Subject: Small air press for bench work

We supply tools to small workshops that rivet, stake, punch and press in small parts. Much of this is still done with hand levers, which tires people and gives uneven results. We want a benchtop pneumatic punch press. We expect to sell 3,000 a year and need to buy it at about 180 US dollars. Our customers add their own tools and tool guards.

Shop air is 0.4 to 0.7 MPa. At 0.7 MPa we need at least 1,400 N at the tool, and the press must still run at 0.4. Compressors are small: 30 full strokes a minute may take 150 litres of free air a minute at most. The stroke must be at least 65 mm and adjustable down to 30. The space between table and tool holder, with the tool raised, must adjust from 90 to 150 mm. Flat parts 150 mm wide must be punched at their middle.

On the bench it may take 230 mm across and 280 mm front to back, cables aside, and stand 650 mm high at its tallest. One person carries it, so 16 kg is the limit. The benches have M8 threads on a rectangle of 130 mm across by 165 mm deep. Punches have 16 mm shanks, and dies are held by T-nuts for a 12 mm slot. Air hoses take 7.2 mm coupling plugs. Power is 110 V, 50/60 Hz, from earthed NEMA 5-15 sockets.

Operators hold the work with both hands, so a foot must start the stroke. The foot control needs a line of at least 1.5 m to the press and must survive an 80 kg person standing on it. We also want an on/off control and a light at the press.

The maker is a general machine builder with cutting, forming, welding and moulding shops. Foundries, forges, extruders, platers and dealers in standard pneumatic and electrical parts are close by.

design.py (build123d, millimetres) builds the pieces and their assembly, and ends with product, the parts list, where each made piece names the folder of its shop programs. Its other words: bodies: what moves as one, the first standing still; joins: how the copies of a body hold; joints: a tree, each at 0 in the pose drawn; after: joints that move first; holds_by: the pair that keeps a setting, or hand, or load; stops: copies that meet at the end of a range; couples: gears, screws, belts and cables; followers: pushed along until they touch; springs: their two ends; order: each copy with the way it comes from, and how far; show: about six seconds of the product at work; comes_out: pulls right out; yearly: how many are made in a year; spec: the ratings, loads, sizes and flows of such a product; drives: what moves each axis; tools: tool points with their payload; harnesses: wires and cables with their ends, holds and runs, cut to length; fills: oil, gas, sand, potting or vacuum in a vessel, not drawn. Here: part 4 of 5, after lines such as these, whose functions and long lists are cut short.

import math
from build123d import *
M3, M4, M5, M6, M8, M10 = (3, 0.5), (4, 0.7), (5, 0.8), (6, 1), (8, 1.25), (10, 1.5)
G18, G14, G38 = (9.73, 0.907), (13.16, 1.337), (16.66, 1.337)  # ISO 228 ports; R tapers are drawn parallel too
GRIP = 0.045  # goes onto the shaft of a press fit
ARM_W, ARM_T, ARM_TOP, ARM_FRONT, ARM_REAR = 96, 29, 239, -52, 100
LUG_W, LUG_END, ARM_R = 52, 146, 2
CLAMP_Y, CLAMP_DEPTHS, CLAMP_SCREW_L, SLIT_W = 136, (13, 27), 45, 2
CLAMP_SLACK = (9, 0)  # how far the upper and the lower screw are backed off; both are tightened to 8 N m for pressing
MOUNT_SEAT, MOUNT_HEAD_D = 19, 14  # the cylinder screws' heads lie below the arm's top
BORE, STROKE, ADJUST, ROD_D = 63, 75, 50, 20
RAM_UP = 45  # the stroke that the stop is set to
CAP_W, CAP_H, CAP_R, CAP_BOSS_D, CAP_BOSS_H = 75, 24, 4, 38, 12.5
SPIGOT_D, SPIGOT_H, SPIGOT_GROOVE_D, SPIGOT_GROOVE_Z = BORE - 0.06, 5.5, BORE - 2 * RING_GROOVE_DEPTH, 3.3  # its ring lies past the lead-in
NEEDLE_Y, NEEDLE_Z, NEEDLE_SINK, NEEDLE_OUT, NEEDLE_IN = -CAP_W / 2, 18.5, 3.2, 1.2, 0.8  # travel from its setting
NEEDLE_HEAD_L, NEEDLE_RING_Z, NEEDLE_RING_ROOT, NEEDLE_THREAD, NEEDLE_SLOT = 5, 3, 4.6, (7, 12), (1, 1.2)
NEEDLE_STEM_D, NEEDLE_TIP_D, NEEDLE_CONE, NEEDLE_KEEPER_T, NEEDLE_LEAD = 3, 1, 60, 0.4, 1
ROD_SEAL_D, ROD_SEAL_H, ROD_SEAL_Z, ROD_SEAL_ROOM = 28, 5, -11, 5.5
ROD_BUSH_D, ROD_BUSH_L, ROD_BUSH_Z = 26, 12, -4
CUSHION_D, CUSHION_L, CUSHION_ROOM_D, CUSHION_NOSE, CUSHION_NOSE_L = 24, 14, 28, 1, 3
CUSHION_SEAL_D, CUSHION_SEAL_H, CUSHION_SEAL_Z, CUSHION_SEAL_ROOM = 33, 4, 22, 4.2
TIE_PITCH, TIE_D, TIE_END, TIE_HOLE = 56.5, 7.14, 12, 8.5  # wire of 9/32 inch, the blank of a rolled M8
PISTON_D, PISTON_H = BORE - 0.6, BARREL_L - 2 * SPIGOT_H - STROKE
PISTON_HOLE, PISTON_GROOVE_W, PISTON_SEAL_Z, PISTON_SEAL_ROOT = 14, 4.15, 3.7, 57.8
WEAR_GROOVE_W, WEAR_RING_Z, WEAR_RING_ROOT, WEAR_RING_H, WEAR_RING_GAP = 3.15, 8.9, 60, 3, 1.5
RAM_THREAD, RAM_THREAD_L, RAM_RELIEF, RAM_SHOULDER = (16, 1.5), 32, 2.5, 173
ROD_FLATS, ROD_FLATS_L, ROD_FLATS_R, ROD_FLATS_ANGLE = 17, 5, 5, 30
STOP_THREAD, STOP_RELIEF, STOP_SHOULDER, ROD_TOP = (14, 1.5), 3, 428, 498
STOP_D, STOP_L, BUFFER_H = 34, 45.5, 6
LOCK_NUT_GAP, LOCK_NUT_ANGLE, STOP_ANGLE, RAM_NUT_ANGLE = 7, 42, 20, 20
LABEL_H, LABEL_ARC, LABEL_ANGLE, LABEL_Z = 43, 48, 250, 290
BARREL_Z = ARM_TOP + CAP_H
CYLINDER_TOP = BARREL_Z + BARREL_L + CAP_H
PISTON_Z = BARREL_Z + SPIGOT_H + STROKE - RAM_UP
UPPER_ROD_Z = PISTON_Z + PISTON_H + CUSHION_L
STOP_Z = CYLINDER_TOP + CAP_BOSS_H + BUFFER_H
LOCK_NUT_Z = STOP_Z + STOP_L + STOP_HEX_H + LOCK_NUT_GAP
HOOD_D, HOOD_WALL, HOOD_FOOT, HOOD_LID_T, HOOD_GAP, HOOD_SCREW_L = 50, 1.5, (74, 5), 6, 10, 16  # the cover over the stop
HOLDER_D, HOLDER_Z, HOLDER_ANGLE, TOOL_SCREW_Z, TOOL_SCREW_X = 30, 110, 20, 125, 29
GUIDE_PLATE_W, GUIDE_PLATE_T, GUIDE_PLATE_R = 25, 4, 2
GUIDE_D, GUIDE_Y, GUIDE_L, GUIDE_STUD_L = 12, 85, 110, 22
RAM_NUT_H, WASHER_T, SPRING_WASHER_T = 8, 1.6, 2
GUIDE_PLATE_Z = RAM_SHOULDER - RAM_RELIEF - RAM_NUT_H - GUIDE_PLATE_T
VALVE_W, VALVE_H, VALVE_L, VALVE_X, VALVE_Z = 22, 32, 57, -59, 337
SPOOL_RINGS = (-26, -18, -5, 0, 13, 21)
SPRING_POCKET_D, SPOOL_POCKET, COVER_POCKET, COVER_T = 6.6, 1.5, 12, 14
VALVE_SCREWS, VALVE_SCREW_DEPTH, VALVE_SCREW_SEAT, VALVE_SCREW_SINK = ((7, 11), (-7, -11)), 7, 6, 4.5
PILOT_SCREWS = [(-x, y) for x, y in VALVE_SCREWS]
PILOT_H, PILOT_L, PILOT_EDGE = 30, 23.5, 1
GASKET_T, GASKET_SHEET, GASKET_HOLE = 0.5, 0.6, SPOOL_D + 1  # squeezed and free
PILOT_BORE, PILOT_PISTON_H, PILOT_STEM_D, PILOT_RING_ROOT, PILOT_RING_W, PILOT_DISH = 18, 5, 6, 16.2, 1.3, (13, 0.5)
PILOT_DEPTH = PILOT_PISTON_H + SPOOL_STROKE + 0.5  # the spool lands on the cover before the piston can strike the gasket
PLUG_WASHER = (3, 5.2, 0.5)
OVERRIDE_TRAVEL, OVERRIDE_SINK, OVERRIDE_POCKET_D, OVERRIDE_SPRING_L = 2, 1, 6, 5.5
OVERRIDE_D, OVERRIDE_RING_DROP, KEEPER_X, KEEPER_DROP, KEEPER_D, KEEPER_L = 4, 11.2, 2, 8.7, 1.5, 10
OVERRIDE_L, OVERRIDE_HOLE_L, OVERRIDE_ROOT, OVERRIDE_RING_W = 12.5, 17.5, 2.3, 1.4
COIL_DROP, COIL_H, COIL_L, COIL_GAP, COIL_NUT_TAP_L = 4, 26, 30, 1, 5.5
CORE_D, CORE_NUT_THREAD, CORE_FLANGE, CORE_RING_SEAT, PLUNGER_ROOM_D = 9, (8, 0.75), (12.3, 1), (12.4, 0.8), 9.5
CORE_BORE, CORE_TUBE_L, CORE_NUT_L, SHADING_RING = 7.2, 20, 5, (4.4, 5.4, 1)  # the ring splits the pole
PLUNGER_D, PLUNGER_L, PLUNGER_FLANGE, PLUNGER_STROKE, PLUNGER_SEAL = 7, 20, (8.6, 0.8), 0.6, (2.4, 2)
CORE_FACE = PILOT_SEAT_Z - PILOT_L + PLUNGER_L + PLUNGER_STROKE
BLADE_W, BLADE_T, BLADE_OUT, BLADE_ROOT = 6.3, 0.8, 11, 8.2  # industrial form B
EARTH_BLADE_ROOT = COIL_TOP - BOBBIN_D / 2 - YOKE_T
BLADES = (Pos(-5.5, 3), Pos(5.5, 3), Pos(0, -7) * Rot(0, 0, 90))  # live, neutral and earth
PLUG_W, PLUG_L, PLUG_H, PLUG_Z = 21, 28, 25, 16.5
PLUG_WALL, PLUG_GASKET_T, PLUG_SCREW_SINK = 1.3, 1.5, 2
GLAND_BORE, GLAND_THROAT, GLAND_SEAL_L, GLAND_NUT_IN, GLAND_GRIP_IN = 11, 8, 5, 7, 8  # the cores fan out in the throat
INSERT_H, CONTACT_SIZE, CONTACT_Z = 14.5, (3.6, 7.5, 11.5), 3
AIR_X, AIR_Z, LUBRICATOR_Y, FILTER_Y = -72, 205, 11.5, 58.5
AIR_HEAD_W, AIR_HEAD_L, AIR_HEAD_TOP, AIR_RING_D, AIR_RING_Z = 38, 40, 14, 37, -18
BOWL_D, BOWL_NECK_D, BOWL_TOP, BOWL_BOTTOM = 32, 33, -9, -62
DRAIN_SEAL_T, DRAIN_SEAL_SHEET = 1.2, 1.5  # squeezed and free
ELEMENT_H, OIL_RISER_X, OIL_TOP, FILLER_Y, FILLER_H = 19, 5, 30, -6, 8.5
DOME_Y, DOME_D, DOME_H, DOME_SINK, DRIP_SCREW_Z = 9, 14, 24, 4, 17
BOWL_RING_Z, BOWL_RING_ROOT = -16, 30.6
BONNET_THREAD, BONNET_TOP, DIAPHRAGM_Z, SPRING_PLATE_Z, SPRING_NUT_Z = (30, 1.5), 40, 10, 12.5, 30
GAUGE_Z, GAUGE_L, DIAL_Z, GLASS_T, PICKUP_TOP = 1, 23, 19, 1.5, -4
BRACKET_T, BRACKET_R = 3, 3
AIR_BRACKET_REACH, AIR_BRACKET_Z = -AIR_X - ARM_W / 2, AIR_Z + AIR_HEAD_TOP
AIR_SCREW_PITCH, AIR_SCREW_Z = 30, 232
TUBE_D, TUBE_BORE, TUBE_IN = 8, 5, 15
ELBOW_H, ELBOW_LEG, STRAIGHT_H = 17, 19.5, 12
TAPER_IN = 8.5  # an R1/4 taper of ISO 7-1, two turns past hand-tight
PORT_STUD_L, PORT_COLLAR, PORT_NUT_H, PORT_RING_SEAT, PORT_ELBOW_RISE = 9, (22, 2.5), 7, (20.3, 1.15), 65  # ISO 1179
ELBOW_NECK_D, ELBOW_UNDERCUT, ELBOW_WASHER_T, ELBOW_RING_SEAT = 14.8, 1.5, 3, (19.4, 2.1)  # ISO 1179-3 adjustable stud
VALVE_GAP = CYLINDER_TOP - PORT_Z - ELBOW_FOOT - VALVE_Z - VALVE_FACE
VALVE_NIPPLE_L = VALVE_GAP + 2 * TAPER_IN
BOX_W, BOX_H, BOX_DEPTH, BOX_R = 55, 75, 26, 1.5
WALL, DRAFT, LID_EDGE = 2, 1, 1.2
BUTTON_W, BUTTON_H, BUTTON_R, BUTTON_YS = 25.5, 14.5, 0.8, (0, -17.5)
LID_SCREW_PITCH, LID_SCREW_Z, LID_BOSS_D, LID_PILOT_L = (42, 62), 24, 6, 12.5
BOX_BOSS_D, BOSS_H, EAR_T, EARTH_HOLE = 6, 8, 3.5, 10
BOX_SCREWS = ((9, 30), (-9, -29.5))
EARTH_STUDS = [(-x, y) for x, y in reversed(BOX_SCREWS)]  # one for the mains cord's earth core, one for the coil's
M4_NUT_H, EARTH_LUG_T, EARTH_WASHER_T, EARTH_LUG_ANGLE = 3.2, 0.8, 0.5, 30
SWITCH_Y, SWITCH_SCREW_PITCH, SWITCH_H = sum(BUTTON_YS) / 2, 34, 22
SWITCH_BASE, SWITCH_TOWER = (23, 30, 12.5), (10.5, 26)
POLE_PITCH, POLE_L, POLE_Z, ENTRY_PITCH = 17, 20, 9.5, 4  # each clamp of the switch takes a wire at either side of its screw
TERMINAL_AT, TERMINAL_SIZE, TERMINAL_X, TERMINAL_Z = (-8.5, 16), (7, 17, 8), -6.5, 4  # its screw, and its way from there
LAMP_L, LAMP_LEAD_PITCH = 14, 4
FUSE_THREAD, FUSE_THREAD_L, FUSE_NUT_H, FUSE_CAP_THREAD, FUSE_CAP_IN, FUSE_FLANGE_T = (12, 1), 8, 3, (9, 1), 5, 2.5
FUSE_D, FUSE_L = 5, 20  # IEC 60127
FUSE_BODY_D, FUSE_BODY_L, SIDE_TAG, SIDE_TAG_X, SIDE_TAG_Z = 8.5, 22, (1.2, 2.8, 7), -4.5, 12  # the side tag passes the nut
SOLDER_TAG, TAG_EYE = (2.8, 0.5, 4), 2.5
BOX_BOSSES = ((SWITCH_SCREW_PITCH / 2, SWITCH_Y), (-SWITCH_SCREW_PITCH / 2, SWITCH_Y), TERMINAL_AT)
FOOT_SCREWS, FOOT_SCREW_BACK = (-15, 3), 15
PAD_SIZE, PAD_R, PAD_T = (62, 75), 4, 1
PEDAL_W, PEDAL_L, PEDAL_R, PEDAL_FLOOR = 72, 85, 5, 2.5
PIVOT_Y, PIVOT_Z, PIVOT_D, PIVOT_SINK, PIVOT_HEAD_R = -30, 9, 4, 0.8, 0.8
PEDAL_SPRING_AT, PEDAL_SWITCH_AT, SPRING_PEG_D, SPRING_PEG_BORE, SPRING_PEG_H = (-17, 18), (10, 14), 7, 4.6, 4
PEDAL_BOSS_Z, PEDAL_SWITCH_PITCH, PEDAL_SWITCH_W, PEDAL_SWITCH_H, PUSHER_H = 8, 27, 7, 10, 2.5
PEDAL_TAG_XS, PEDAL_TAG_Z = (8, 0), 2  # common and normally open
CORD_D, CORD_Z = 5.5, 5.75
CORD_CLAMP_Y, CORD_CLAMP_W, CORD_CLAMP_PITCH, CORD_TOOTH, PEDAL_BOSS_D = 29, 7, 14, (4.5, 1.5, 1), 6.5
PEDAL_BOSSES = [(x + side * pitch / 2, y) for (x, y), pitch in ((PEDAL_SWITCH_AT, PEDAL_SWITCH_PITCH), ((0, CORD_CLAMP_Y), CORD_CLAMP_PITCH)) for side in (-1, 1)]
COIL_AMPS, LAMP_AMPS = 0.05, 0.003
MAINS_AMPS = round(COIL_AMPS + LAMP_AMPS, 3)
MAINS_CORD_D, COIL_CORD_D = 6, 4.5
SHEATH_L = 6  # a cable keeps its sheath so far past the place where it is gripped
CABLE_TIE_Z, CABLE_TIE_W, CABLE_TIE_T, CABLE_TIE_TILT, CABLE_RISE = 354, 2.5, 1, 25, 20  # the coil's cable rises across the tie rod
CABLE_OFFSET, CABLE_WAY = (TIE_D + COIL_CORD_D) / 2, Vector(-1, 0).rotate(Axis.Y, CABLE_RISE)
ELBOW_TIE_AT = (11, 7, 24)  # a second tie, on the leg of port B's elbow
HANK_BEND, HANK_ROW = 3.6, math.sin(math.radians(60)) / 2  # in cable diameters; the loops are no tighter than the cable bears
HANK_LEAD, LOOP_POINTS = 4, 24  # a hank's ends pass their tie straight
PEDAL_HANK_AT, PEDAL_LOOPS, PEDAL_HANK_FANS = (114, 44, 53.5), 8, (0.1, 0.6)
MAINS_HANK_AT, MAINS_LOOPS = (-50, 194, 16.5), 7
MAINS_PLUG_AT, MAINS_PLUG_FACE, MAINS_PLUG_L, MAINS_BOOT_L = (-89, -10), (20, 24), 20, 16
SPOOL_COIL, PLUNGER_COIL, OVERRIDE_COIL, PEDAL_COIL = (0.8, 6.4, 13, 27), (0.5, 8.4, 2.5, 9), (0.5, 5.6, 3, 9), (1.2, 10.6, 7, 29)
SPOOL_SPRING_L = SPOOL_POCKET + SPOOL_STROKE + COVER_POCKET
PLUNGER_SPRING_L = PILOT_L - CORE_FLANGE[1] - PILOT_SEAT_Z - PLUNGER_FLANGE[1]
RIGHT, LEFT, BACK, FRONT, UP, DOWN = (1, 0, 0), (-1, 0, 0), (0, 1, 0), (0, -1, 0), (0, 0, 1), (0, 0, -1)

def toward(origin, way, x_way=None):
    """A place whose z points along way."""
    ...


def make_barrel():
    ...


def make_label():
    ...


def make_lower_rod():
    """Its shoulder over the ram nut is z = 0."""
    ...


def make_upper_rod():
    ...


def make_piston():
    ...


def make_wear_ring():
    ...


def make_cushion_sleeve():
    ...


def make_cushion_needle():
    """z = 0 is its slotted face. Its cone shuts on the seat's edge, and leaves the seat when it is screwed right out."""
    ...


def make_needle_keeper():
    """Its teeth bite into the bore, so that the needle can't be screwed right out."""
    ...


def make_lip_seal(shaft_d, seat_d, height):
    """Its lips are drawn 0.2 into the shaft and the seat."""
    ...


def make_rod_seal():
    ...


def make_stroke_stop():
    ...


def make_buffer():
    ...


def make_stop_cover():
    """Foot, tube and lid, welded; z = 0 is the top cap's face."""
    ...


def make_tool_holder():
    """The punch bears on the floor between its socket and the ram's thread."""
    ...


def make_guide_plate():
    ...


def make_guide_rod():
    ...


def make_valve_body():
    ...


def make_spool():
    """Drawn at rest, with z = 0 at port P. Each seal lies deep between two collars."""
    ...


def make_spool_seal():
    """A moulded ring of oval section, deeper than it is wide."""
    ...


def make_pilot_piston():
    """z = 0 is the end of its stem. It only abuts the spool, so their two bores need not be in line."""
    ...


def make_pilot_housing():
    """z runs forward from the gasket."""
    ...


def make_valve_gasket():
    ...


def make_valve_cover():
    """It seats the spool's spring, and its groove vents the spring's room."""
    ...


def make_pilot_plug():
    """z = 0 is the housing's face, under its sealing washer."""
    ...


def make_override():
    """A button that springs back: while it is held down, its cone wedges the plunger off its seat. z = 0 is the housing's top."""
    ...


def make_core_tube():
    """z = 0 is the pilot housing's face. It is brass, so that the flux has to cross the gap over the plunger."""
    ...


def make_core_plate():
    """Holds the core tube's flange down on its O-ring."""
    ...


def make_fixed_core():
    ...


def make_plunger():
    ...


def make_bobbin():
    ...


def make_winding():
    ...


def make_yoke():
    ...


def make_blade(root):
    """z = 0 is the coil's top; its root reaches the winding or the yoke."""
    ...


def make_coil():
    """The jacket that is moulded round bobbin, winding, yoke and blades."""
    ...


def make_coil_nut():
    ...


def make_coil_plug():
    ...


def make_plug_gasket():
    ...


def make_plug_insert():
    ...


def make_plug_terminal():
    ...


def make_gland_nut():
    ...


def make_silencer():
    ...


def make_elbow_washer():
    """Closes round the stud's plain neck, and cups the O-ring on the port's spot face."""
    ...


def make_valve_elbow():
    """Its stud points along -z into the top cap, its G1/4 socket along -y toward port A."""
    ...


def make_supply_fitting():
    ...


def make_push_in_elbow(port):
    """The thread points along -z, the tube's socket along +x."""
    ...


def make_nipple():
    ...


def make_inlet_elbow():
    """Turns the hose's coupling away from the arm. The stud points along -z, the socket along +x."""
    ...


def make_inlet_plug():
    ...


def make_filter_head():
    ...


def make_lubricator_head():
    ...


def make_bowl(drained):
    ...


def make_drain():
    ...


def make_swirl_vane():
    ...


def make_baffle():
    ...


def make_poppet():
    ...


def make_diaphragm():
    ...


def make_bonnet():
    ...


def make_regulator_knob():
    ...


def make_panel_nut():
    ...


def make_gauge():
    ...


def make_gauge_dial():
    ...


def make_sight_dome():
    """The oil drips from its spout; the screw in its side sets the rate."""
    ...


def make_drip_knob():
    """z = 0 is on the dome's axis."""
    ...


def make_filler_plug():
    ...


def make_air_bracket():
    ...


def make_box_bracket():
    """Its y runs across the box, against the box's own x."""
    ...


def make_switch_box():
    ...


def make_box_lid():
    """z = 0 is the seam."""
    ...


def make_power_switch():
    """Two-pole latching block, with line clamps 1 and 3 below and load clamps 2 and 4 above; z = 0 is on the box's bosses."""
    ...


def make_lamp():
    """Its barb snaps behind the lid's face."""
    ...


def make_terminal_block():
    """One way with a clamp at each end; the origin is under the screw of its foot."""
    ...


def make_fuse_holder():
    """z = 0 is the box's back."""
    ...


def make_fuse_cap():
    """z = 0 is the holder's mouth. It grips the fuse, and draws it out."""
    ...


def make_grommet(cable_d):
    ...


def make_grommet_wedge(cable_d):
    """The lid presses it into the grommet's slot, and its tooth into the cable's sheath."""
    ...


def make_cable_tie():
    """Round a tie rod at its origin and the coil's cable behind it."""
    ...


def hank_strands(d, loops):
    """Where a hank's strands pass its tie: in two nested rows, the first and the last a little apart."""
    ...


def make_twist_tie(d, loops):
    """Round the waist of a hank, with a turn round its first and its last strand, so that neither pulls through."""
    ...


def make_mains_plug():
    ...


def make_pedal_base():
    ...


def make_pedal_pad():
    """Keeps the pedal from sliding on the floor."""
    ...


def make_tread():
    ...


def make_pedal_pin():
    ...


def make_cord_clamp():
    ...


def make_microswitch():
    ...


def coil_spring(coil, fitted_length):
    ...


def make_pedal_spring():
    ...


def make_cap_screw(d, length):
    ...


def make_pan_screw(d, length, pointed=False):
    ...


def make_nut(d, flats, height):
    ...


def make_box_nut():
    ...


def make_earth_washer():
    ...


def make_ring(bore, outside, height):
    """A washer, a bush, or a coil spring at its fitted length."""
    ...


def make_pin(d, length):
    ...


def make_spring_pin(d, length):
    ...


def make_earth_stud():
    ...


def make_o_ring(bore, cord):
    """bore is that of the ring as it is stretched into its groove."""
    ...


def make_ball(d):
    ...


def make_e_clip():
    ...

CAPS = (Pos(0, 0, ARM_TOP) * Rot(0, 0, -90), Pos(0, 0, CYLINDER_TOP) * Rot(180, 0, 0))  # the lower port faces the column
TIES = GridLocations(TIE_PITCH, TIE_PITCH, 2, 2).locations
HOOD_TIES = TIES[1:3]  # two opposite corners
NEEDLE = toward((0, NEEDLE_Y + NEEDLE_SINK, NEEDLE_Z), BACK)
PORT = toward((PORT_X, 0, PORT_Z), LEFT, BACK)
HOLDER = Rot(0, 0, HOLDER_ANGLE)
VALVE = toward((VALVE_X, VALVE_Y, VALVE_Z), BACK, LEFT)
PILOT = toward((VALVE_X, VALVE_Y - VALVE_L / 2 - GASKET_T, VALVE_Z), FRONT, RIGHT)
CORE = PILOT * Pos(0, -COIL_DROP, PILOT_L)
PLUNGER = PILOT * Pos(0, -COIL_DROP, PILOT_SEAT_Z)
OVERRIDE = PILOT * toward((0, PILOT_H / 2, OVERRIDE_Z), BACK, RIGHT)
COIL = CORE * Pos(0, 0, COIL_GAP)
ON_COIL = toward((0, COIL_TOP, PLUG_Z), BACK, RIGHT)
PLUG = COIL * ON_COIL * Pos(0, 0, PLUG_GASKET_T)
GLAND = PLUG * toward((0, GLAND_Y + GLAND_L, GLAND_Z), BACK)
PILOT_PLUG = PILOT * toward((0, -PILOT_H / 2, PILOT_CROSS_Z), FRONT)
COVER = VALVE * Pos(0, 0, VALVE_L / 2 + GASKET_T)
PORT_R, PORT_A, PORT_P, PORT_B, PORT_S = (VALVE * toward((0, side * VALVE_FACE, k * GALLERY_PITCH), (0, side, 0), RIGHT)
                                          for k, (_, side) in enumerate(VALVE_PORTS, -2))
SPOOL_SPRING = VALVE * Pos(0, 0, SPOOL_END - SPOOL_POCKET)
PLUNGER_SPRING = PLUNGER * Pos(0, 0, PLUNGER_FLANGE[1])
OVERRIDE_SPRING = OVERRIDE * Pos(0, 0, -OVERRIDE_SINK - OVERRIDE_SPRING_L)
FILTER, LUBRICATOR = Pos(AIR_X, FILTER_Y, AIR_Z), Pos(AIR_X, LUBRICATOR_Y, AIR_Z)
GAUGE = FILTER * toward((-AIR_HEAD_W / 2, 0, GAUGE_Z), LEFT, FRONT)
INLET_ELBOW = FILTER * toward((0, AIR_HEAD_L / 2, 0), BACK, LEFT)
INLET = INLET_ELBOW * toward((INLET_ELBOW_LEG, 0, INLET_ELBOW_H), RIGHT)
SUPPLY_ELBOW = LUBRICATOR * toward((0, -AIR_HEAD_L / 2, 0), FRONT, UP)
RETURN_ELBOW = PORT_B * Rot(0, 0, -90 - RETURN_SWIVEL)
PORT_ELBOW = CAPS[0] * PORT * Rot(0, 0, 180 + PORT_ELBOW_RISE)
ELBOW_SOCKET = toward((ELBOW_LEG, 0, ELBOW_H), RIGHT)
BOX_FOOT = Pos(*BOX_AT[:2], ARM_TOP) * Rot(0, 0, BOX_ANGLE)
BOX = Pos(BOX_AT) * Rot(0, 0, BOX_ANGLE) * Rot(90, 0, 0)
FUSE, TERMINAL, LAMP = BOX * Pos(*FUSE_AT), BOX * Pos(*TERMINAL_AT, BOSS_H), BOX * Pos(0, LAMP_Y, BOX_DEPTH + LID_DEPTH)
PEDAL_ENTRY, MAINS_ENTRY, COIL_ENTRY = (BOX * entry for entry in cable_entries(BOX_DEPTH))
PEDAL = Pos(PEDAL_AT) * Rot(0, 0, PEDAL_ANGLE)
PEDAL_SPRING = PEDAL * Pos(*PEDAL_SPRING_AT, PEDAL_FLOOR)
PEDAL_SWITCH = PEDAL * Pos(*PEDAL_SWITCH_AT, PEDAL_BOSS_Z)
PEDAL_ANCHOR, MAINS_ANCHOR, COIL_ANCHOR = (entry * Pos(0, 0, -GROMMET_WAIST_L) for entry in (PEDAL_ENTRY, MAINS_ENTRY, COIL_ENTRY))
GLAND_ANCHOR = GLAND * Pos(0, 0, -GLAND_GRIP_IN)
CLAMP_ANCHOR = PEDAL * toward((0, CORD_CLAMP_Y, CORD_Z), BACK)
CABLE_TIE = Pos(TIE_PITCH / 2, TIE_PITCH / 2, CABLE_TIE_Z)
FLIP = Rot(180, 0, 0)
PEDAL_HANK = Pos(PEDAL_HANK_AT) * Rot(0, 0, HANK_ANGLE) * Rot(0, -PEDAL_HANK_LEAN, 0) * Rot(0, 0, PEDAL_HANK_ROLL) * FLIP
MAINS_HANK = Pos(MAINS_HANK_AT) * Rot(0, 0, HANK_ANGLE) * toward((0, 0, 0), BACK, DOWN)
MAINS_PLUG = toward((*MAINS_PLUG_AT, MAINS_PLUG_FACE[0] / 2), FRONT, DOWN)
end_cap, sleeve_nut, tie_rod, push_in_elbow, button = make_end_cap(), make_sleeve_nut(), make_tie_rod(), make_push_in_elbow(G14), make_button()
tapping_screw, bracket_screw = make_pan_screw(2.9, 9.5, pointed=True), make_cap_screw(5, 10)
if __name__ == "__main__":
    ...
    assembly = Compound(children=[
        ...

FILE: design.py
        Pos(0, 0, BARREL_Z) * make_barrel(),  # Barrel-1
        Pos(0, 0, LABEL_Z) * Rot(0, 0, LABEL_ANGLE) * make_label(),  # Type label-1
        *[tie * Pos(0, 0, ARM_TOP + TIE_END) * tie_rod for tie in TIES],  # Tie rod
        *[cap * tie * sleeve_nut for cap in CAPS for tie in TIES],  # Sleeve nut
        *[tie * Pos(0, 0, ARM_TOP - MOUNT_SEAT) * FLIP * make_cap_screw(8, 30) for tie in TIES],  # Cylinder screw
        *[cap * Pos(0, 0, CAP_H + SPIGOT_GROOVE_Z) * make_o_ring(SPIGOT_GROOVE_D, 1.5) for cap in CAPS],  # Barrel O-ring
        *[cap * Pos(0, 0, ROD_BUSH_Z) * make_ring(ROD_D, ROD_BUSH_D + GRIP, ROD_BUSH_L) for cap in CAPS],  # Rod bush
        *[cap * Pos(0, 0, ROD_SEAL_Z) * make_rod_seal() for cap in CAPS],  # Rod seal
        *[cap * Pos(0, 0, CUSHION_SEAL_Z) * make_lip_seal(CUSHION_D, CUSHION_SEAL_D, CUSHION_SEAL_H) for cap in CAPS],  # Cushion seal
        *[cap * NEEDLE * make_cushion_needle() for cap in CAPS],  # Cushion needle
        *[cap * NEEDLE * Pos(0, 0, NEEDLE_RING_Z) * make_o_ring(4.5, 1.5) for cap in CAPS],  # Needle O-ring
        *[cap * NEEDLE * Pos(0, 0, -NEEDLE_OUT - NEEDLE_KEEPER_T) * make_needle_keeper() for cap in CAPS],  # Needle keeper
        Pos(0, 0, RAM_SHOULDER) * Rot(0, 0, ROD_FLATS_ANGLE) * make_lower_rod(),  # Lower rod-1
        Pos(0, 0, UPPER_ROD_Z) * make_upper_rod(),  # Upper rod-1
        Pos(0, 0, PISTON_Z) * make_piston(),  # Piston-1
        Pos(0, 0, PISTON_Z + PISTON_SEAL_Z) * make_o_ring(PISTON_SEAL_ROOT, 3),  # Piston seal-1
        Pos(0, 0, PISTON_Z + WEAR_RING_Z - WEAR_RING_H / 2) * make_wear_ring(),  # Wear ring-1
        Pos(0, 0, PISTON_Z + PISTON_H - 1) * make_o_ring(PISTON_HOLE, 1.5),  # Piston O-ring-1
        Pos(0, 0, PISTON_Z) * FLIP * make_cushion_sleeve(),  # Cushion sleeve-1
        Pos(0, 0, PISTON_Z + PISTON_H) * make_cushion_sleeve(),  # Cushion sleeve-2
        Pos(0, 0, STOP_Z) * Rot(0, 0, STOP_ANGLE) * make_stroke_stop(),  # Stroke stop-1
        Pos(0, 0, STOP_Z - BUFFER_H) * make_buffer(),  # Buffer-1
        Pos(0, 0, LOCK_NUT_Z) * Rot(0, 0, LOCK_NUT_ANGLE) * make_nut(14, 21, 7),  # Lock nut-1
        Pos(0, 0, CYLINDER_TOP) * make_stop_cover(),  # Stop cover-1
        *[tie * Pos(0, 0, CYLINDER_TOP + HOOD_FOOT[1]) * make_cap_screw(8, HOOD_SCREW_L) for tie in HOOD_TIES],  # Stop cover screw

        Pos(0, 0, GUIDE_PLATE_Z + GUIDE_PLATE_T) * Rot(0, 0, RAM_NUT_ANGLE) * make_nut(16, 24, RAM_NUT_H),  # Ram nut-1
        Pos(0, 0, GUIDE_PLATE_Z) * make_guide_plate(),  # Guide plate-1
        HOLDER * Pos(0, 0, HOLDER_Z) * make_tool_holder(),  # Tool holder-1
        HOLDER * toward((TOOL_SCREW_X, 0, TOOL_SCREW_Z), RIGHT) * make_cap_screw(6, 20),  # Tool screw-1
        Pos(0, GUIDE_Y, GUIDE_PLATE_Z + GUIDE_PLATE_T + WASHER_T) * make_guide_rod(),  # Guide rod-1
        *[Pos(0, GUIDE_Y, GUIDE_PLATE_Z + z) * make_ring(8.4, 16, WASHER_T) for z in (GUIDE_PLATE_T, -WASHER_T)],  # Guide washer
        Pos(0, GUIDE_Y, GUIDE_PLATE_Z - WASHER_T) * FLIP * make_ring(8.1, 14.8, SPRING_WASHER_T),  # Spring washer-1
        Pos(0, GUIDE_Y, GUIDE_PLATE_Z - WASHER_T - SPRING_WASHER_T) * FLIP * make_nut(8, 13, 6.8),  # Guide nut-1

        CAPS[1] * PORT * make_valve_elbow(),  # Valve elbow-1
        CAPS[1] * PORT * Pos(0, 0, ELBOW_WASHER_T) * make_nut(G38[0], 21, PORT_NUT_H - ELBOW_WASHER_T),  # Elbow nut-1

        CAPS[1] * PORT * make_elbow_washer(),  # Elbow washer-1
        CAPS[1] * PORT * Pos(0, 0, ELBOW_RING_SEAT[1] / 2) * make_o_ring(14.5, 2.5),  # Elbow O-ring-1
        CAPS[0] * PORT * Pos(0, 0, PORT_RING_SEAT[1] / 2) * make_o_ring(16.5, 1.5),  # Port O-ring-1
        PORT_A * Pos(0, 0, -TAPER_IN) * make_ring(8.5, G14[0], VALVE_NIPPLE_L),  # Valve nipple-1
        PORT_A * make_ring(G14[0], 15.5, VALVE_GAP),  # Thread tape-1
        VALVE * make_valve_body(),  # Valve body-1
        VALVE * make_spool(),  # Spool-1
        *[VALVE * Pos(0, 0, z) * make_spool_seal() for z in SPOOL_RINGS],  # Spool O-ring
        SPOOL_SPRING * coil_spring(SPOOL_COIL, SPOOL_SPRING_L),  # Spool spring-1
        COVER * make_valve_cover(),  # Valve cover-1
        *[COVER * Pos(x, y, COVER_T - VALVE_SCREW_SINK) * make_cap_screw(3, 16) for x, y in VALVE_SCREWS],  # Cover screw
        *[VALVE * Pos(0, 0, (end * (VALVE_L + GASKET_T) - GASKET_SHEET) / 2) * make_valve_gasket() for end in (-1, 1)],  # Valve gasket
        PILOT * Pos(0, 0, -GASKET_T) * make_pilot_piston(),  # Pilot piston-1
        PILOT * Pos(0, 0, PILOT_DEPTH - PILOT_PISTON_H / 2) * make_o_ring(PILOT_RING_ROOT, 1),  # Pilot O-ring-1
        PILOT * make_pilot_housing(),  # Pilot housing-1
        PILOT * Pos(0, 0, PILOT_L) * make_core_plate(),  # Core plate-1
        *[PILOT * Pos(x, y, PILOT_L + COIL_GAP) * make_pan_screw(3, 30) for x, y in PILOT_SCREWS],  # Pilot screw
        PILOT_PLUG * make_pilot_plug(),  # Pilot plug-1
        PILOT_PLUG * make_ring(*PLUG_WASHER),  # Sealing washer-1
        OVERRIDE * make_override(),  # Override-1
        OVERRIDE_SPRING * coil_spring(OVERRIDE_COIL, OVERRIDE_SPRING_L),  # Override spring-1
        OVERRIDE * Pos(0, 0, -OVERRIDE_RING_DROP) * make_o_ring(OVERRIDE_ROOT, 1),  # Override O-ring-1
        PILOT * Pos(KEEPER_X, PILOT_H / 2 - KEEPER_DROP, PILOT_L - KEEPER_L) * make_spring_pin(KEEPER_D, KEEPER_L),  # Keeper pin-1
        CORE * make_core_tube(),  # Core tube-1
        CORE * make_fixed_core(),  # Fixed core-1
        CORE * Pos(0, 0, CORE_FACE) * make_ring(*SHADING_RING),  # Shading ring-1
        CORE * Pos(0, 0, -CORE_FLANGE[1] - CORE_RING_SEAT[1] / 2) * make_o_ring(10, 1),  # Core O-ring-1
        PLUNGER * make_plunger(),  # Plunger-1
        *[PLUNGER * Pos(0, 0, z) * make_pin(*PLUNGER_SEAL) for z in (0, PLUNGER_L - PLUNGER_SEAL[1])],  # Plunger seal
        PLUNGER_SPRING * coil_spring(PLUNGER_COIL, PLUNGER_SPRING_L),  # Plunger spring-1
        COIL * make_coil(),  # Coil-1
        COIL * make_bobbin(),  # Bobbin-1
        COIL * make_winding(),  # Winding-1
        COIL * make_yoke(),  # Yoke-1
        *[COIL * ON_COIL * place * make_blade(BLADE_ROOT) for place in BLADES[:2]],  # Coil tab
        COIL * ON_COIL * BLADES[2] * make_blade(EARTH_BLADE_ROOT),  # Earth tab-1
        COIL * Pos(0, 0, COIL_L) * make_coil_nut(),  # Coil nut-1
        PLUG * make_coil_plug(),  # Coil plug-1
        PLUG * make_plug_gasket(),  # Plug gasket-1
        PLUG * make_plug_insert(),  # Plug insert-1
        *[PLUG * place * make_plug_terminal() for place in BLADES],  # Plug terminal
        GLAND * Pos(0, 0, -GLAND_NUT_IN - GLAND_SEAL_L) * make_ring(COIL_CORD_D, GLAND_BORE, GLAND_SEAL_L),  # Gland grommet-1
        GLAND * make_gland_nut(),  # Gland nut-1
        PLUG * Pos(0, 0, PLUG_H - PLUG_SCREW_SINK) * make_pan_screw(3, 30),  # Plug screw-1
        *[port * make_silencer() for port in (PORT_R, PORT_S)],  # Silencer
        PORT_P * make_supply_fitting(),  # Supply fitting-1
        PORT_ELBOW * make_push_in_elbow(G38),  # Port fitting-1
        RETURN_ELBOW * push_in_elbow,  # Push-in elbow-1
        SUPPLY_ELBOW * push_in_elbow,  # Push-in elbow-2

        Pos(-ARM_W / 2, FILTER_Y, AIR_BRACKET_Z) * Rot(0, 0, 180) * make_air_bracket(),  # Air bracket-1
        *[toward((-ARM_W / 2 - BRACKET_T, FILTER_Y + side * AIR_SCREW_PITCH / 2, AIR_SCREW_Z), LEFT) * bracket_screw for side in (-1, 1)],  # Bracket screw
        FILTER * make_filter_head(),  # Filter head-1
        FILTER * make_bowl(drained=True),  # Filter bowl-1
        FILTER * Pos(0, 0, BOWL_RING_Z) * make_o_ring(30.5, 1.5),  # Filter bowl O-ring-1
        FILTER * make_drain(),  # Drain-1
        FILTER * Pos(0, 0, BOWL_BOTTOM + WALL) * make_ring(6, 12, DRAIN_SEAL_SHEET),  # Drain seal-1
        FILTER * Pos(0, 0, AIR_RING_Z) * make_swirl_vane(),  # Swirl vane-1
        FILTER * Pos(0, 0, AIR_RING_Z - ELEMENT_H) * make_ring(12, 16, ELEMENT_H),  # Filter element-1
        FILTER * Pos(0, 0, AIR_RING_Z - ELEMENT_H) * make_baffle(),  # Baffle-1
        FILTER * Pos(0, 0, AIR_RING_Z + 2) * make_ring(5, 6, 10),  # Poppet spring-1
        FILTER * make_poppet(),  # Poppet-1
        FILTER * make_diaphragm(),  # Diaphragm-1
        FILTER * Pos(0, 0, SPRING_PLATE_Z) * make_ring(11, 15, SPRING_NUT_Z - SPRING_PLATE_Z),  # Regulator spring-1
        FILTER * Pos(0, 0, SPRING_NUT_Z) * make_nut(6, 15, 4),  # Spring nut-1
        FILTER * make_bonnet(),  # Bonnet-1
        FILTER * make_regulator_knob(),  # Regulator knob-1
        FILTER * Pos(0, 0, AIR_HEAD_TOP + BRACKET_T) * make_panel_nut(),  # Panel nut-1
        GAUGE * make_gauge(),  # Gauge-1
        GAUGE * Pos(0, 0, DIAL_Z) * make_gauge_dial(),  # Gauge dial-1
        GAUGE * Pos(0, 0, GAUGE_L - GLASS_T) * make_pin(37, GLASS_T),  # Gauge glass-1
        INLET_ELBOW * make_inlet_elbow(),  # Inlet elbow-1
        INLET * make_inlet_plug(),  # Inlet plug-1
        LUBRICATOR * toward((0, AIR_HEAD_L / 2, 0), BACK) * make_nipple(),  # Nipple-1
        LUBRICATOR * make_lubricator_head(),  # Lubricator head-1
        LUBRICATOR * make_bowl(drained=False),  # Oil bowl-1
        LUBRICATOR * Pos(OIL_RISER_X, 0, PICKUP_TOP) * FLIP * make_ring(2, 3.5, 53),  # Oil pickup-1
        LUBRICATOR * Pos(OIL_RISER_X, 0, PICKUP_TOP + 1.1) * make_ball(3),  # Check ball-1
        LUBRICATOR * Pos(0, 0, BOWL_RING_Z) * make_o_ring(30.5, 1.5),  # Oil bowl O-ring-1
        LUBRICATOR * Pos(0, FILLER_Y, OIL_TOP) * make_filler_plug(),  # Filler plug-1
        LUBRICATOR * Pos(0, DOME_Y, OIL_TOP) * make_sight_dome(),  # Sight dome-1
        LUBRICATOR * toward((0, DOME_Y, OIL_TOP + DRIP_SCREW_Z), LEFT) * make_drip_knob(),  # Drip knob-1

        BOX_FOOT * Rot(0, 0, 90) * make_box_bracket(),  # Box bracket-1
        *[BOX_FOOT * Pos(x, FOOT_SCREW_BACK, BRACKET_T) * bracket_screw for x in FOOT_SCREWS],  # Bracket screw
        BOX * make_switch_box(),  # Switch box-1
        BOX * Pos(0, 0, BOX_DEPTH) * make_box_lid(),  # Box lid-1
        *[BOX * Pos(x, y, WALL) * make_pan_screw(4, 12) for x, y in BOX_SCREWS],  # Box screw
        *[BOX * Pos(x, y, -BRACKET_T) * FLIP * make_box_nut() for x, y in BOX_SCREWS],  # Box nut
        *[BOX * Pos(x, y, -BRACKET_T) * make_earth_stud() for x, y in EARTH_STUDS],  # Earth stud
        *[BOX * Pos(x, y, z) * make_nut(4, 7, M4_NUT_H) for z in (0, M4_NUT_H + EARTH_LUG_T + EARTH_WASHER_T) for x, y in EARTH_STUDS],  # Earth nut
        *[BOX * Pos(x, y, M4_NUT_H + EARTH_LUG_T) * make_earth_washer() for x, y in EARTH_STUDS],  # Earth washer
        BOX * Pos(0, SWITCH_Y, BOSS_H) * make_power_switch(),  # Power switch-1
        BOX * Pos(0, BUTTON_YS[0], BOSS_H + SWITCH_H) * button,  # On button-1
        BOX * Pos(0, BUTTON_YS[1], BOSS_H + SWITCH_H) * button,  # Off button-1
        LAMP * make_lamp(),  # Lamp-1
        TERMINAL * make_terminal_block(),  # Terminal block-1
        FUSE * make_fuse_holder(),  # Fuse holder-1
        FUSE * Pos(0, 0, WALL) * make_nut(FUSE_THREAD[0], 15, FUSE_NUT_H),  # Holder nut-1
        FUSE * Pos(0, 0, -FUSE_FLANGE_T) * make_fuse_cap(),  # Fuse cap-1
        FUSE * make_pin(FUSE_D, FUSE_L),  # Fuse-1
        *[BOX * Pos(x, y, BOSS_H + EAR_T) * tapping_screw for x, y in BOX_BOSSES],  # Switch screw
        *[BOX * corner * Pos(0, 0, LID_SCREW_Z) * FLIP * tapping_screw for corner in GridLocations(*LID_SCREW_PITCH, 2, 2)],  # Lid screw
        PEDAL_ENTRY * make_grommet(CORD_D),  # Cord grommet-1
        PEDAL_ENTRY * make_grommet_wedge(CORD_D),  # Cord wedge-1
        MAINS_ENTRY * make_grommet(MAINS_CORD_D),  # Mains grommet-1
        MAINS_ENTRY * make_grommet_wedge(MAINS_CORD_D),  # Mains wedge-1
        COIL_ENTRY * make_grommet(COIL_CORD_D),  # Coil grommet-1
        COIL_ENTRY * make_grommet_wedge(COIL_CORD_D),  # Coil wedge-1
        CABLE_TIE * Rot(0, -CABLE_TIE_TILT, 0) * make_cable_tie(),  # Cable tie-1
        PEDAL_HANK * make_twist_tie(CORD_D, PEDAL_LOOPS),  # Pedal cable tie-1
        MAINS_HANK * make_twist_tie(MAINS_CORD_D, MAINS_LOOPS),  # Mains cord tie-1
        MAINS_PLUG * make_mains_plug(),  # Mains plug-1

        PEDAL * make_pedal_base(),  # Pedal base-1
        PEDAL * Pos(0, 0, -PAD_T) * make_pedal_pad(),  # Pedal pad-1
        PEDAL * make_tread(),  # Tread-1
        PEDAL * toward((PEDAL_W / 2 - PIVOT_SINK, PIVOT_Y, PIVOT_Z), RIGHT) * make_pedal_pin(),  # Pedal pin-1
        PEDAL * toward((-PEDAL_W / 2 - 0.05, PIVOT_Y, PIVOT_Z), LEFT, BACK) * make_e_clip(),  # Pin clip-1
        PEDAL_SPRING * make_pedal_spring(),  # Pedal spring-1
        PEDAL_SWITCH * make_microswitch(),  # Microswitch-1
        PEDAL * Pos(*PEDAL_SWITCH_AT, PEDAL_BOSS_Z + PEDAL_SWITCH_H - 4) * make_pin(3, 6),  # Microswitch button-1
        PEDAL * Pos(0, CORD_CLAMP_Y, PEDAL_BOSS_Z) * make_cord_clamp(),  # Cord clamp-1
        *[PEDAL * Pos(x, y, PEDAL_BOSS_Z + EAR_T) * tapping_screw for x, y in PEDAL_BOSSES],  # Pedal screw
    ])


def point(place, x=0, y=0, z=0):
    return [round(v, 3) for v in (place * Pos(x, y, z)).position]


def heading(place, way=UP):
    return [round(v, 5) for v in (place * Pos(way)).position - place.position]


def copies(name, last, first=1):
    return [f"{name}-{k}" for k in range(first, last + 1)]


def made(name, material, finish, **more):
    return {name: {"folder": name.lower().replace(" ", "_"), "material": material, "finish": finish, **more}}


def bought(name, what, finish=None, material=None, **more):
    given = {"bought": what, "finish": finish, "material": material, **more}
    return {name: {key: value for key, value in given.items() if value}}


def thread(size, start, end, male=True):
    """start and end are points, or heights on the piece's own axis."""
    start, end = (p if isinstance(p, tuple) else (0, 0, p) for p in (start, end))
    return {"male": male, "d": size[0], "pitch": size[1], "from": start, "to": end}


def put(names, way=None, travel=None, **more):
    step = {"put": [names] if isinstance(names, str) else names, **more}
    return {**step, "from": way, "travel": travel} if way else step


def wire_end(copy, by, place, at, out, **more):
    return {"on": copy, "by": by, "at": point(place, *at), "out": heading(place, Vector(out).normalized()), **more}


def hold(place, at, along, **how):
    return {**how, "at": point(place, *at), "along": heading(place, along)}


def anchor(copy, place):
    """It grips a cable that leaves its housing along z."""
    return hold(place, (0, 0, 0), UP, by=copy, after=copy)


def sheath_end(copy, place):
    """Where the cores part, behind an anchor."""
    return hold(place, (0, 0, -SHEATH_L), DOWN, on=copy, by="strip")


def run(start, length, finish, place, *points, **more):
    return {"via": [start, length, *(point(place, *p) for p in points), finish], **more}


def hank(d, loops, fans=(0, 0)):
    """The points of a cable wound to and fro through its tie, in pear-shaped loops that fan out at either end."""
    radius, row = HANK_BEND * d, HANK_ROW * d
    across = (radius + row) / 2
    along = math.sqrt(radius ** 2 - across ** 2)
    with BuildLine() as pear:
        RadiusArc((row, 0), (across, along), radius)
        ThreePointArc((across, along), (0, 2 * along + radius), (-across, along))
        RadiusArc((-across, along), (-row, 0), radius)
    points, strands = [], hank_strands(d, loops)
    for k in range(loops):
        for step in range(1 if k else 0, LOOP_POINTS + 1):
            share = step / LOOP_POINTS
            lead = HANK_LEAD * max(0, 1 - k - share, 1 + k + share - loops)
            x = (1 - share) * strands[k][0] + share * strands[k + 1][0]
            y, z, _ = (-1) ** k * (pear.wire() @ share + (0, lead))
            points.append((x * (1 + fans[k % 2] * math.sin(math.pi * share) ** 2), y, z))
    return points


def hank_holds(tie, place, d, loops):
    first, *_, last = hank_strands(d, loops)
    return {"hank in": hold(place, first, UP, by=tie, after=tie), "hank out": hold(place, last, UP, by=tie, after=tie)}


def switch_clamp(number, entry):
    """entry is 1 above the clamp's screw and -1 below it."""
    side, row = (-1 if number < 3 else 1), (-1 if number % 2 else 1)
    at = (side * SWITCH_BASE[0] / 2, SWITCH_Y + (row * POLE_L + entry * ENTRY_PITCH) / 2, BOSS_H + POLE_Z)
    return wire_end("Power switch-1", "ferrule", BOX, at, (side, 0, 0))


def terminal_clamp(side):
    return wire_end("Terminal block-1", "ferrule", TERMINAL, (TERMINAL_X, side * TERMINAL_SIZE[1] / 2, TERMINAL_Z), (0, side, 0))


def earth_ring(k, way):
    return wire_end(f"Earth stud-{k}", "ring M4", BOX, (*EARTH_STUDS[k - 1], M4_NUT_H), Vector(way).rotate(Axis.Z, EARTH_LUG_ANGLE), row=heading(BOX))


def hose(name, after, first, last, length, *points):
    """first and last are a fitting and the place of its mouth; the hose is pushed in to the socket's floor."""
    return {"name": name, "after": after,
            "ends": {key: wire_end(copy, "fitting", mouth, (0, 0, -TUBE_IN), UP) for key, (copy, mouth) in (("in", first), ("out", last))},
            "runs": [run("in", length, "out", Pos(), *points)],
            "cables": [{"kind": f"PU hose {TUBE_D}x{TUBE_BORE} red", "d": TUBE_D, "from": "in", "to": "out"}]}


# Harnesses. F1 is the fuse, S1 the power switch, S2 the pedal's switch, H1 the lamp, X1 the terminal and Y1 the valve's coil.
MAINS_CORD = {
    "name": "Mains cord", "after": "Fuse cap-1",
    "ends": {"plug": wire_end("Mains plug-1", "mould", MAINS_PLUG, (0, 0, -MAINS_PLUG_L - MAINS_BOOT_L), DOWN, after="Mains plug-1"),
             "sheath": sheath_end("Switch box-1", MAINS_ANCHOR),
             "F1 end": wire_end("Fuse holder-1", "solder", FUSE, (SOLDER_TAG[0] / 2, 0, FUSE_BODY_L + TAG_EYE), (1, -1, 0)),
             "S1-3": switch_clamp(3, 1),
             "PE1": earth_ring(1, BACK)},
    "holds": {"grommet": anchor("Mains grommet-1", MAINS_ANCHOR), **hank_holds("Mains cord tie-1", MAINS_HANK, MAINS_CORD_D, MAINS_LOOPS)},
    "runs": [["sheath", SHEATH_L, "grommet"],
             run("grommet", 425, "hank in", Pos(), (68, 66, 233), (86, 78, 225), (114, 102, 240), (128, 122, 205), (85, 150, 85), (30, 172, 40),
                 (-21, 165, 34)),
             run("hank in", 1060, "hank out", MAINS_HANK, *hank(MAINS_CORD_D, MAINS_LOOPS), dressed=True),
             run("hank out", 205, "plug", Pos(), (-38, 160, 3), (-58, 120, 3), (-90, 86, 4)),
             run("sheath", 50, "F1 end", BOX, (8, -21.5, 28), (11.5, -14, 28.5), (18.5, 0.5, 26), (18, 8.5, 25)),
             run("sheath", 50, "S1-3", BOX, (7, -21.5, 25), (9, -13.5, 24), (13.5, -6.5, 23.5), (21, -6, 21), (23, -12.5, 18.5)),
             run("sheath", 65, "PE1", BOX, (11.5, -22.5, 25), (19.5, -22, 20.5), (22.5, -22, 12), (18.5, -17, 5), (12.5, -10.5, 3.5), (4, -11.5, 4.5))],
    "cables": [{"kind": "SVT 3x18 AWG mains cord, black", "d": MAINS_CORD_D, "from": "plug", "to": "sheath",
                "cores": [["L", "L", "1", "black", MAINS_AMPS], ["N", "N", "2", "white", MAINS_AMPS], ["PE", "PE", "3", "green-yellow", 0]]}],
    "wires": [["L", "sheath.1", "F1 end.1", "AWG18 black", MAINS_AMPS],
              ["N", "sheath.2", "S1-3.1", "AWG18 white", MAINS_AMPS],
              ["PE", "sheath.3", "PE1.1", "AWG18 green-yellow"]]}

FUSE_LINK = {
    "name": "Fuse link", "after": "Fuse cap-1",
    "ends": {"F1 side": wire_end("Fuse holder-1", "solder", FUSE, (SIDE_TAG_X - SIDE_TAG[0] / 2, 0, SIDE_TAG_Z + SIDE_TAG[2] - TAG_EYE), LEFT),
             "S1-1": switch_clamp(1, 1)},
    "runs": [run("F1 side", 56, "S1-1", BOX, (-4.5, 15, 17.5), (-15.5, 6, 24.5), (-20, -0.5, 26), (-23, -7, 24.5), (-22.5, -13.5, 20))],
    "wires": [["L fused", "F1 side.1", "S1-1.1", "0.5 mm2 black", MAINS_AMPS]]}
PEDAL_CABLE = {
    "name": "Pedal cable", "after": "Fuse cap-1",
    "ends": {"sheath": sheath_end("Switch box-1", PEDAL_ANCHOR),
             "S1-2": switch_clamp(2, -1),
             "X1-1": terminal_clamp(-1),
             "pedal sheath": sheath_end("Pedal base-1", CLAMP_ANCHOR),
             **{f"S2-{tag}": wire_end("Microswitch-1", "solder", PEDAL_SWITCH, (x, PEDAL_SWITCH_W / 2 + TAG_EYE, PEDAL_TAG_Z), BACK)
                for tag, x in zip(("COM", "NO"), PEDAL_TAG_XS)}},
    "holds": {"grommet": anchor("Cord grommet-1", PEDAL_ANCHOR), **hank_holds("Pedal cable tie-1", PEDAL_HANK, CORD_D, PEDAL_LOOPS),
              "clamp": anchor("Cord clamp-1", CLAMP_ANCHOR)},
    "runs": [run("sheath", 45, "S1-2", BOX, (-6.5, -20.5, 27), (-9.5, -12.5, 29), (-16.5, -7.5, 28), (-22, -4, 22)),
             run("sheath", 40, "X1-1", BOX, (-9, -22, 26.5), (-13.5, -15.5, 25), (-16, -11, 19.5), (-15.5, -5, 14)),
             ["sheath", SHEATH_L, "grommet"],
             run("grommet", 280, "hank in", Pos(), (61, 47, 227), (125, 22, 208), (138, 10, 156), (123, 15, 110), (112, 27, 66)),
             run("hank in", 1115, "hank out", PEDAL_HANK, *hank(CORD_D, PEDAL_LOOPS, PEDAL_HANK_FANS), dressed=True),
             run("hank out", 320, "clamp", Pos(), (129, 57, 51), (136, 72, 35), (105, 120, 24), (130, 143, 19), (158, 122, 25), (181, 32, 24), (151.5, -18, 7),
                 dressed=True),
             ["clamp", SHEATH_L, "pedal sheath"],
             run("pedal sheath", 55, "S2-COM", PEDAL, (4, 15.5, 5.5), (12.5, 15, 4.5), (21, 19, 3.5), (26, 26, 4.5), (21, 29, 9.5)),
             run("pedal sheath", 45, "S2-NO", PEDAL, (4, 17.5, 4.5), (11.5, 18, 4), (17.5, 22.5, 3.5), (18, 29, 6.5), (12, 28, 9.5))],
    "cables": [{"kind": "2x0.5 PVC cord 300/500 V, grey", "d": CORD_D, "from": "sheath", "to": "pedal sheath",
                "cores": [["L on", "1", "1", "black", COIL_AMPS], ["COIL", "2", "2", "red", COIL_AMPS]]}],
    "wires": [["L on", "S1-2.1", "sheath.1", "0.5 mm2 black", COIL_AMPS], ["L on", "pedal sheath.1", "S2-COM.1", "0.5 mm2 black", COIL_AMPS],
              ["COIL", "X1-1.1", "sheath.2", "0.5 mm2 red", COIL_AMPS], ["COIL", "pedal sheath.2", "S2-NO.1", "0.5 mm2 red", COIL_AMPS]]}
COIL_CABLE = {
    "name": "Coil cable", "after": "Fuse cap-1",
    "ends": {"sheath": sheath_end("Switch box-1", COIL_ANCHOR),
             "X1-2": terminal_clamp(1),
             "S1-4": switch_clamp(4, 1),
             "PE2": earth_ring(2, FRONT),
             "plug sheath": sheath_end("Coil plug-1", GLAND_ANCHOR),
             **{f"Y1-{pin}": wire_end(copy, "screw", PLUG * place, (0, 0, INSERT_H), UP)
                for pin, copy, place in zip(("1", "2", "PE"), copies("Plug terminal", 3), BLADES)}},
    "holds": {"grommet": anchor("Coil grommet-1", COIL_ANCHOR),
              "rod tie": hold(CABLE_TIE, (0, CABLE_OFFSET, 0), CABLE_WAY, by="Cable tie-1", after="Cable tie-1"),
              "elbow tie": hold(RETURN_ELBOW, ELBOW_TIE_AT, LEFT, tie="Push-in elbow-1", after="Cable tie-1"),
              "gland": anchor("Gland grommet-1", GLAND_ANCHOR)},
    "runs": [run("sheath", 35, "X1-2", BOX, (-3.5, 24, 26), (-10, 26.5, 25), (-13, 31.5, 22), (-14.5, 34.5, 16)),
             run("sheath", 45, "S1-4", BOX, (5, 23, 25), (13.5, 21, 22.5), (20.5, 16.5, 20), (23, 8.5, 18)),
             run("sheath", 65, "PE2", BOX, (1, 23.5, 22.5), (-1.5, 19, 13), (-3.5, 12, 9), (-6, 4, 5), (-1.5, 0, 4), (2.5, 5, 3.5), (1, 13, 3.5)),
             ["sheath", SHEATH_L, "grommet"],
             run("grommet", 57, "rod tie", Pos(), (54, 52, 343), (44, 39.5, 349)),
             run("rod tie", 110, "elbow tie", Pos(), (7, 39, 355), (-12, 47, 358), (-26, 51, 376), (-46, 47, 382)),
             run("elbow tie", 79, "gland", Pos(), (-66.5, 20, 380.5), (-71.5, 8, 382), (-70.5, -4.5, 378.5), (-63.5, -13, 372), (-59, -25, 369.5)),
             ["gland", SHEATH_L, "plug sheath"],
             run("plug sheath", 19, "Y1-1", PLUG, (-3.5, 7.5, 20.5)),
             run("plug sheath", 19, "Y1-2", PLUG, (3.5, 7.5, 20)),
             run("plug sheath", 34, "Y1-PE", PLUG, (4, 8, 22), (7, 0, 22), (4, -6, 21))],
    "cables": [{"kind": "3x0.34 PVC cable 300 V, white", "d": COIL_CORD_D, "from": "sheath", "to": "plug sheath",
                "cores": [["COIL", "1", "1", "red", COIL_AMPS], ["N on", "2", "2", "white", COIL_AMPS], ["PE", "3", "3", "green-yellow", 0]]}],
    "wires": [["COIL", "X1-2.1", "sheath.1", "0.34 mm2 red", COIL_AMPS], ["COIL", "plug sheath.1", "Y1-1.1", "0.34 mm2 red", COIL_AMPS],
              ["N on", "S1-4.1", "sheath.2", "0.34 mm2 white", COIL_AMPS], ["N on", "plug sheath.2", "Y1-2.1", "0.34 mm2 white", COIL_AMPS],
              ["PE", "PE2.1", "sheath.3", "0.34 mm2 green-yellow"], ["PE", "plug sheath.3", "Y1-PE.1", "0.34 mm2 green-yellow"]]}
LAMP_LEADS = [
    {"name": f"Lamp lead {colour}", "after": "Coil grommet-1",
     "ends": {"H1": wire_end("Lamp-1", "lead", LAMP, (side * LAMP_LEAD_PITCH / 2, 0, -LAMP_L), DOWN), f"S1-{clamp}": switch_clamp(clamp, -side)},
     "runs": [run("H1", 80, f"S1-{clamp}", BOX, *points)],
     "wires": [[net, "H1.1", f"S1-{clamp}.1", f"AWG22 {colour}", LAMP_AMPS]]}
    for net, colour, clamp, side, *points in (
        ("L on", "black", 2, -1, (-6, 18.5, 20.5), (-11.5, 12.5, 24.5), (-13, 2, 31), (-13.5, -11.5, 32.5), (-21, -13, 30.5), (-23, -5.5, 28), (-22.5, 1.5, 22.5)),
        ("N on", "white", 4, 1, (2.5, 17, 20), (5, 10, 23.5), (10.5, 1, 31.5), (13.5, -11.5, 34), (19.5, -16, 31.5), (23, -10, 27), (23, -3, 22)))]
HOSES = [hose("Supply hose", "Panel nut-1", ("Push-in elbow-2", SUPPLY_ELBOW * ELBOW_SOCKET), ("Supply fitting-1", PORT_P * Pos(0, 0, STRAIGHT_H)),
              122, (-72, -25.5, 227), (-69.5, -20, 245), (-61, 3.5, 286), (-59, 9, 304)),
         hose("Return hose", "Panel nut-1", ("Push-in elbow-1", RETURN_ELBOW * ELBOW_SOCKET), ("Port fitting-1", PORT_ELBOW * ELBOW_SOCKET),
              157, (-48, 37, 372), (-37, 53, 365), (-29, 60, 347), (-23, 59, 326), (-18, 55, 300))]
TURN = 360
STOP_TURN = TURN / STOP_THREAD[1]  # degrees a millimetre
CLAMPED = {name: -slack * TURN / M8[1] for name, slack in zip(("upper clamp", "lower clamp"), CLAMP_SLACK)}
CLAMP_TURNS = math.ceil((CLAMP_SCREW_L - (LUG_W + SLIT_W) / 2) / M8[1])
UNCLAMPED = {name: tight + TURN / 2 for name, tight in CLAMPED.items()}
FULL_STROKE = {"lock nut": (STROKE - RAM_UP - LOCK_NUT_GAP) * STOP_TURN, "stop": (STROKE - RAM_UP) * STOP_TURN}
BLUE, BLACK, CREAM, GREY = "#0b4f9e paint", "#25272b paint", "#f6d9bd plastic", "#8b8b8e plastic"
FILTER_UNIT = "air filter-regulator G1/4, 0.05 to 0.85 MPa, 40 um, with drain"
OIL_UNIT = "air line lubricator G1/4, 25 ml"
GAUGE_UNIT = "pressure gauge 40, 0 to 1 MPa, G1/8 at the back"
VALVE_UNIT = "5/2 valve 4V210-08, G1/4, 0.15 to 0.8 MPa, spring return, with armature 9 mm and push override"
ELBOW_UNIT = "adjustable brass elbow, G3/8 stud to ISO 1179-3, G1/4 socket"
COIL_UNIT = "solenoid coil 22 mm, 110 V AC 50/60 Hz 4 W"
PLUG_UNIT = "valve connector form B with gland, 250 V"
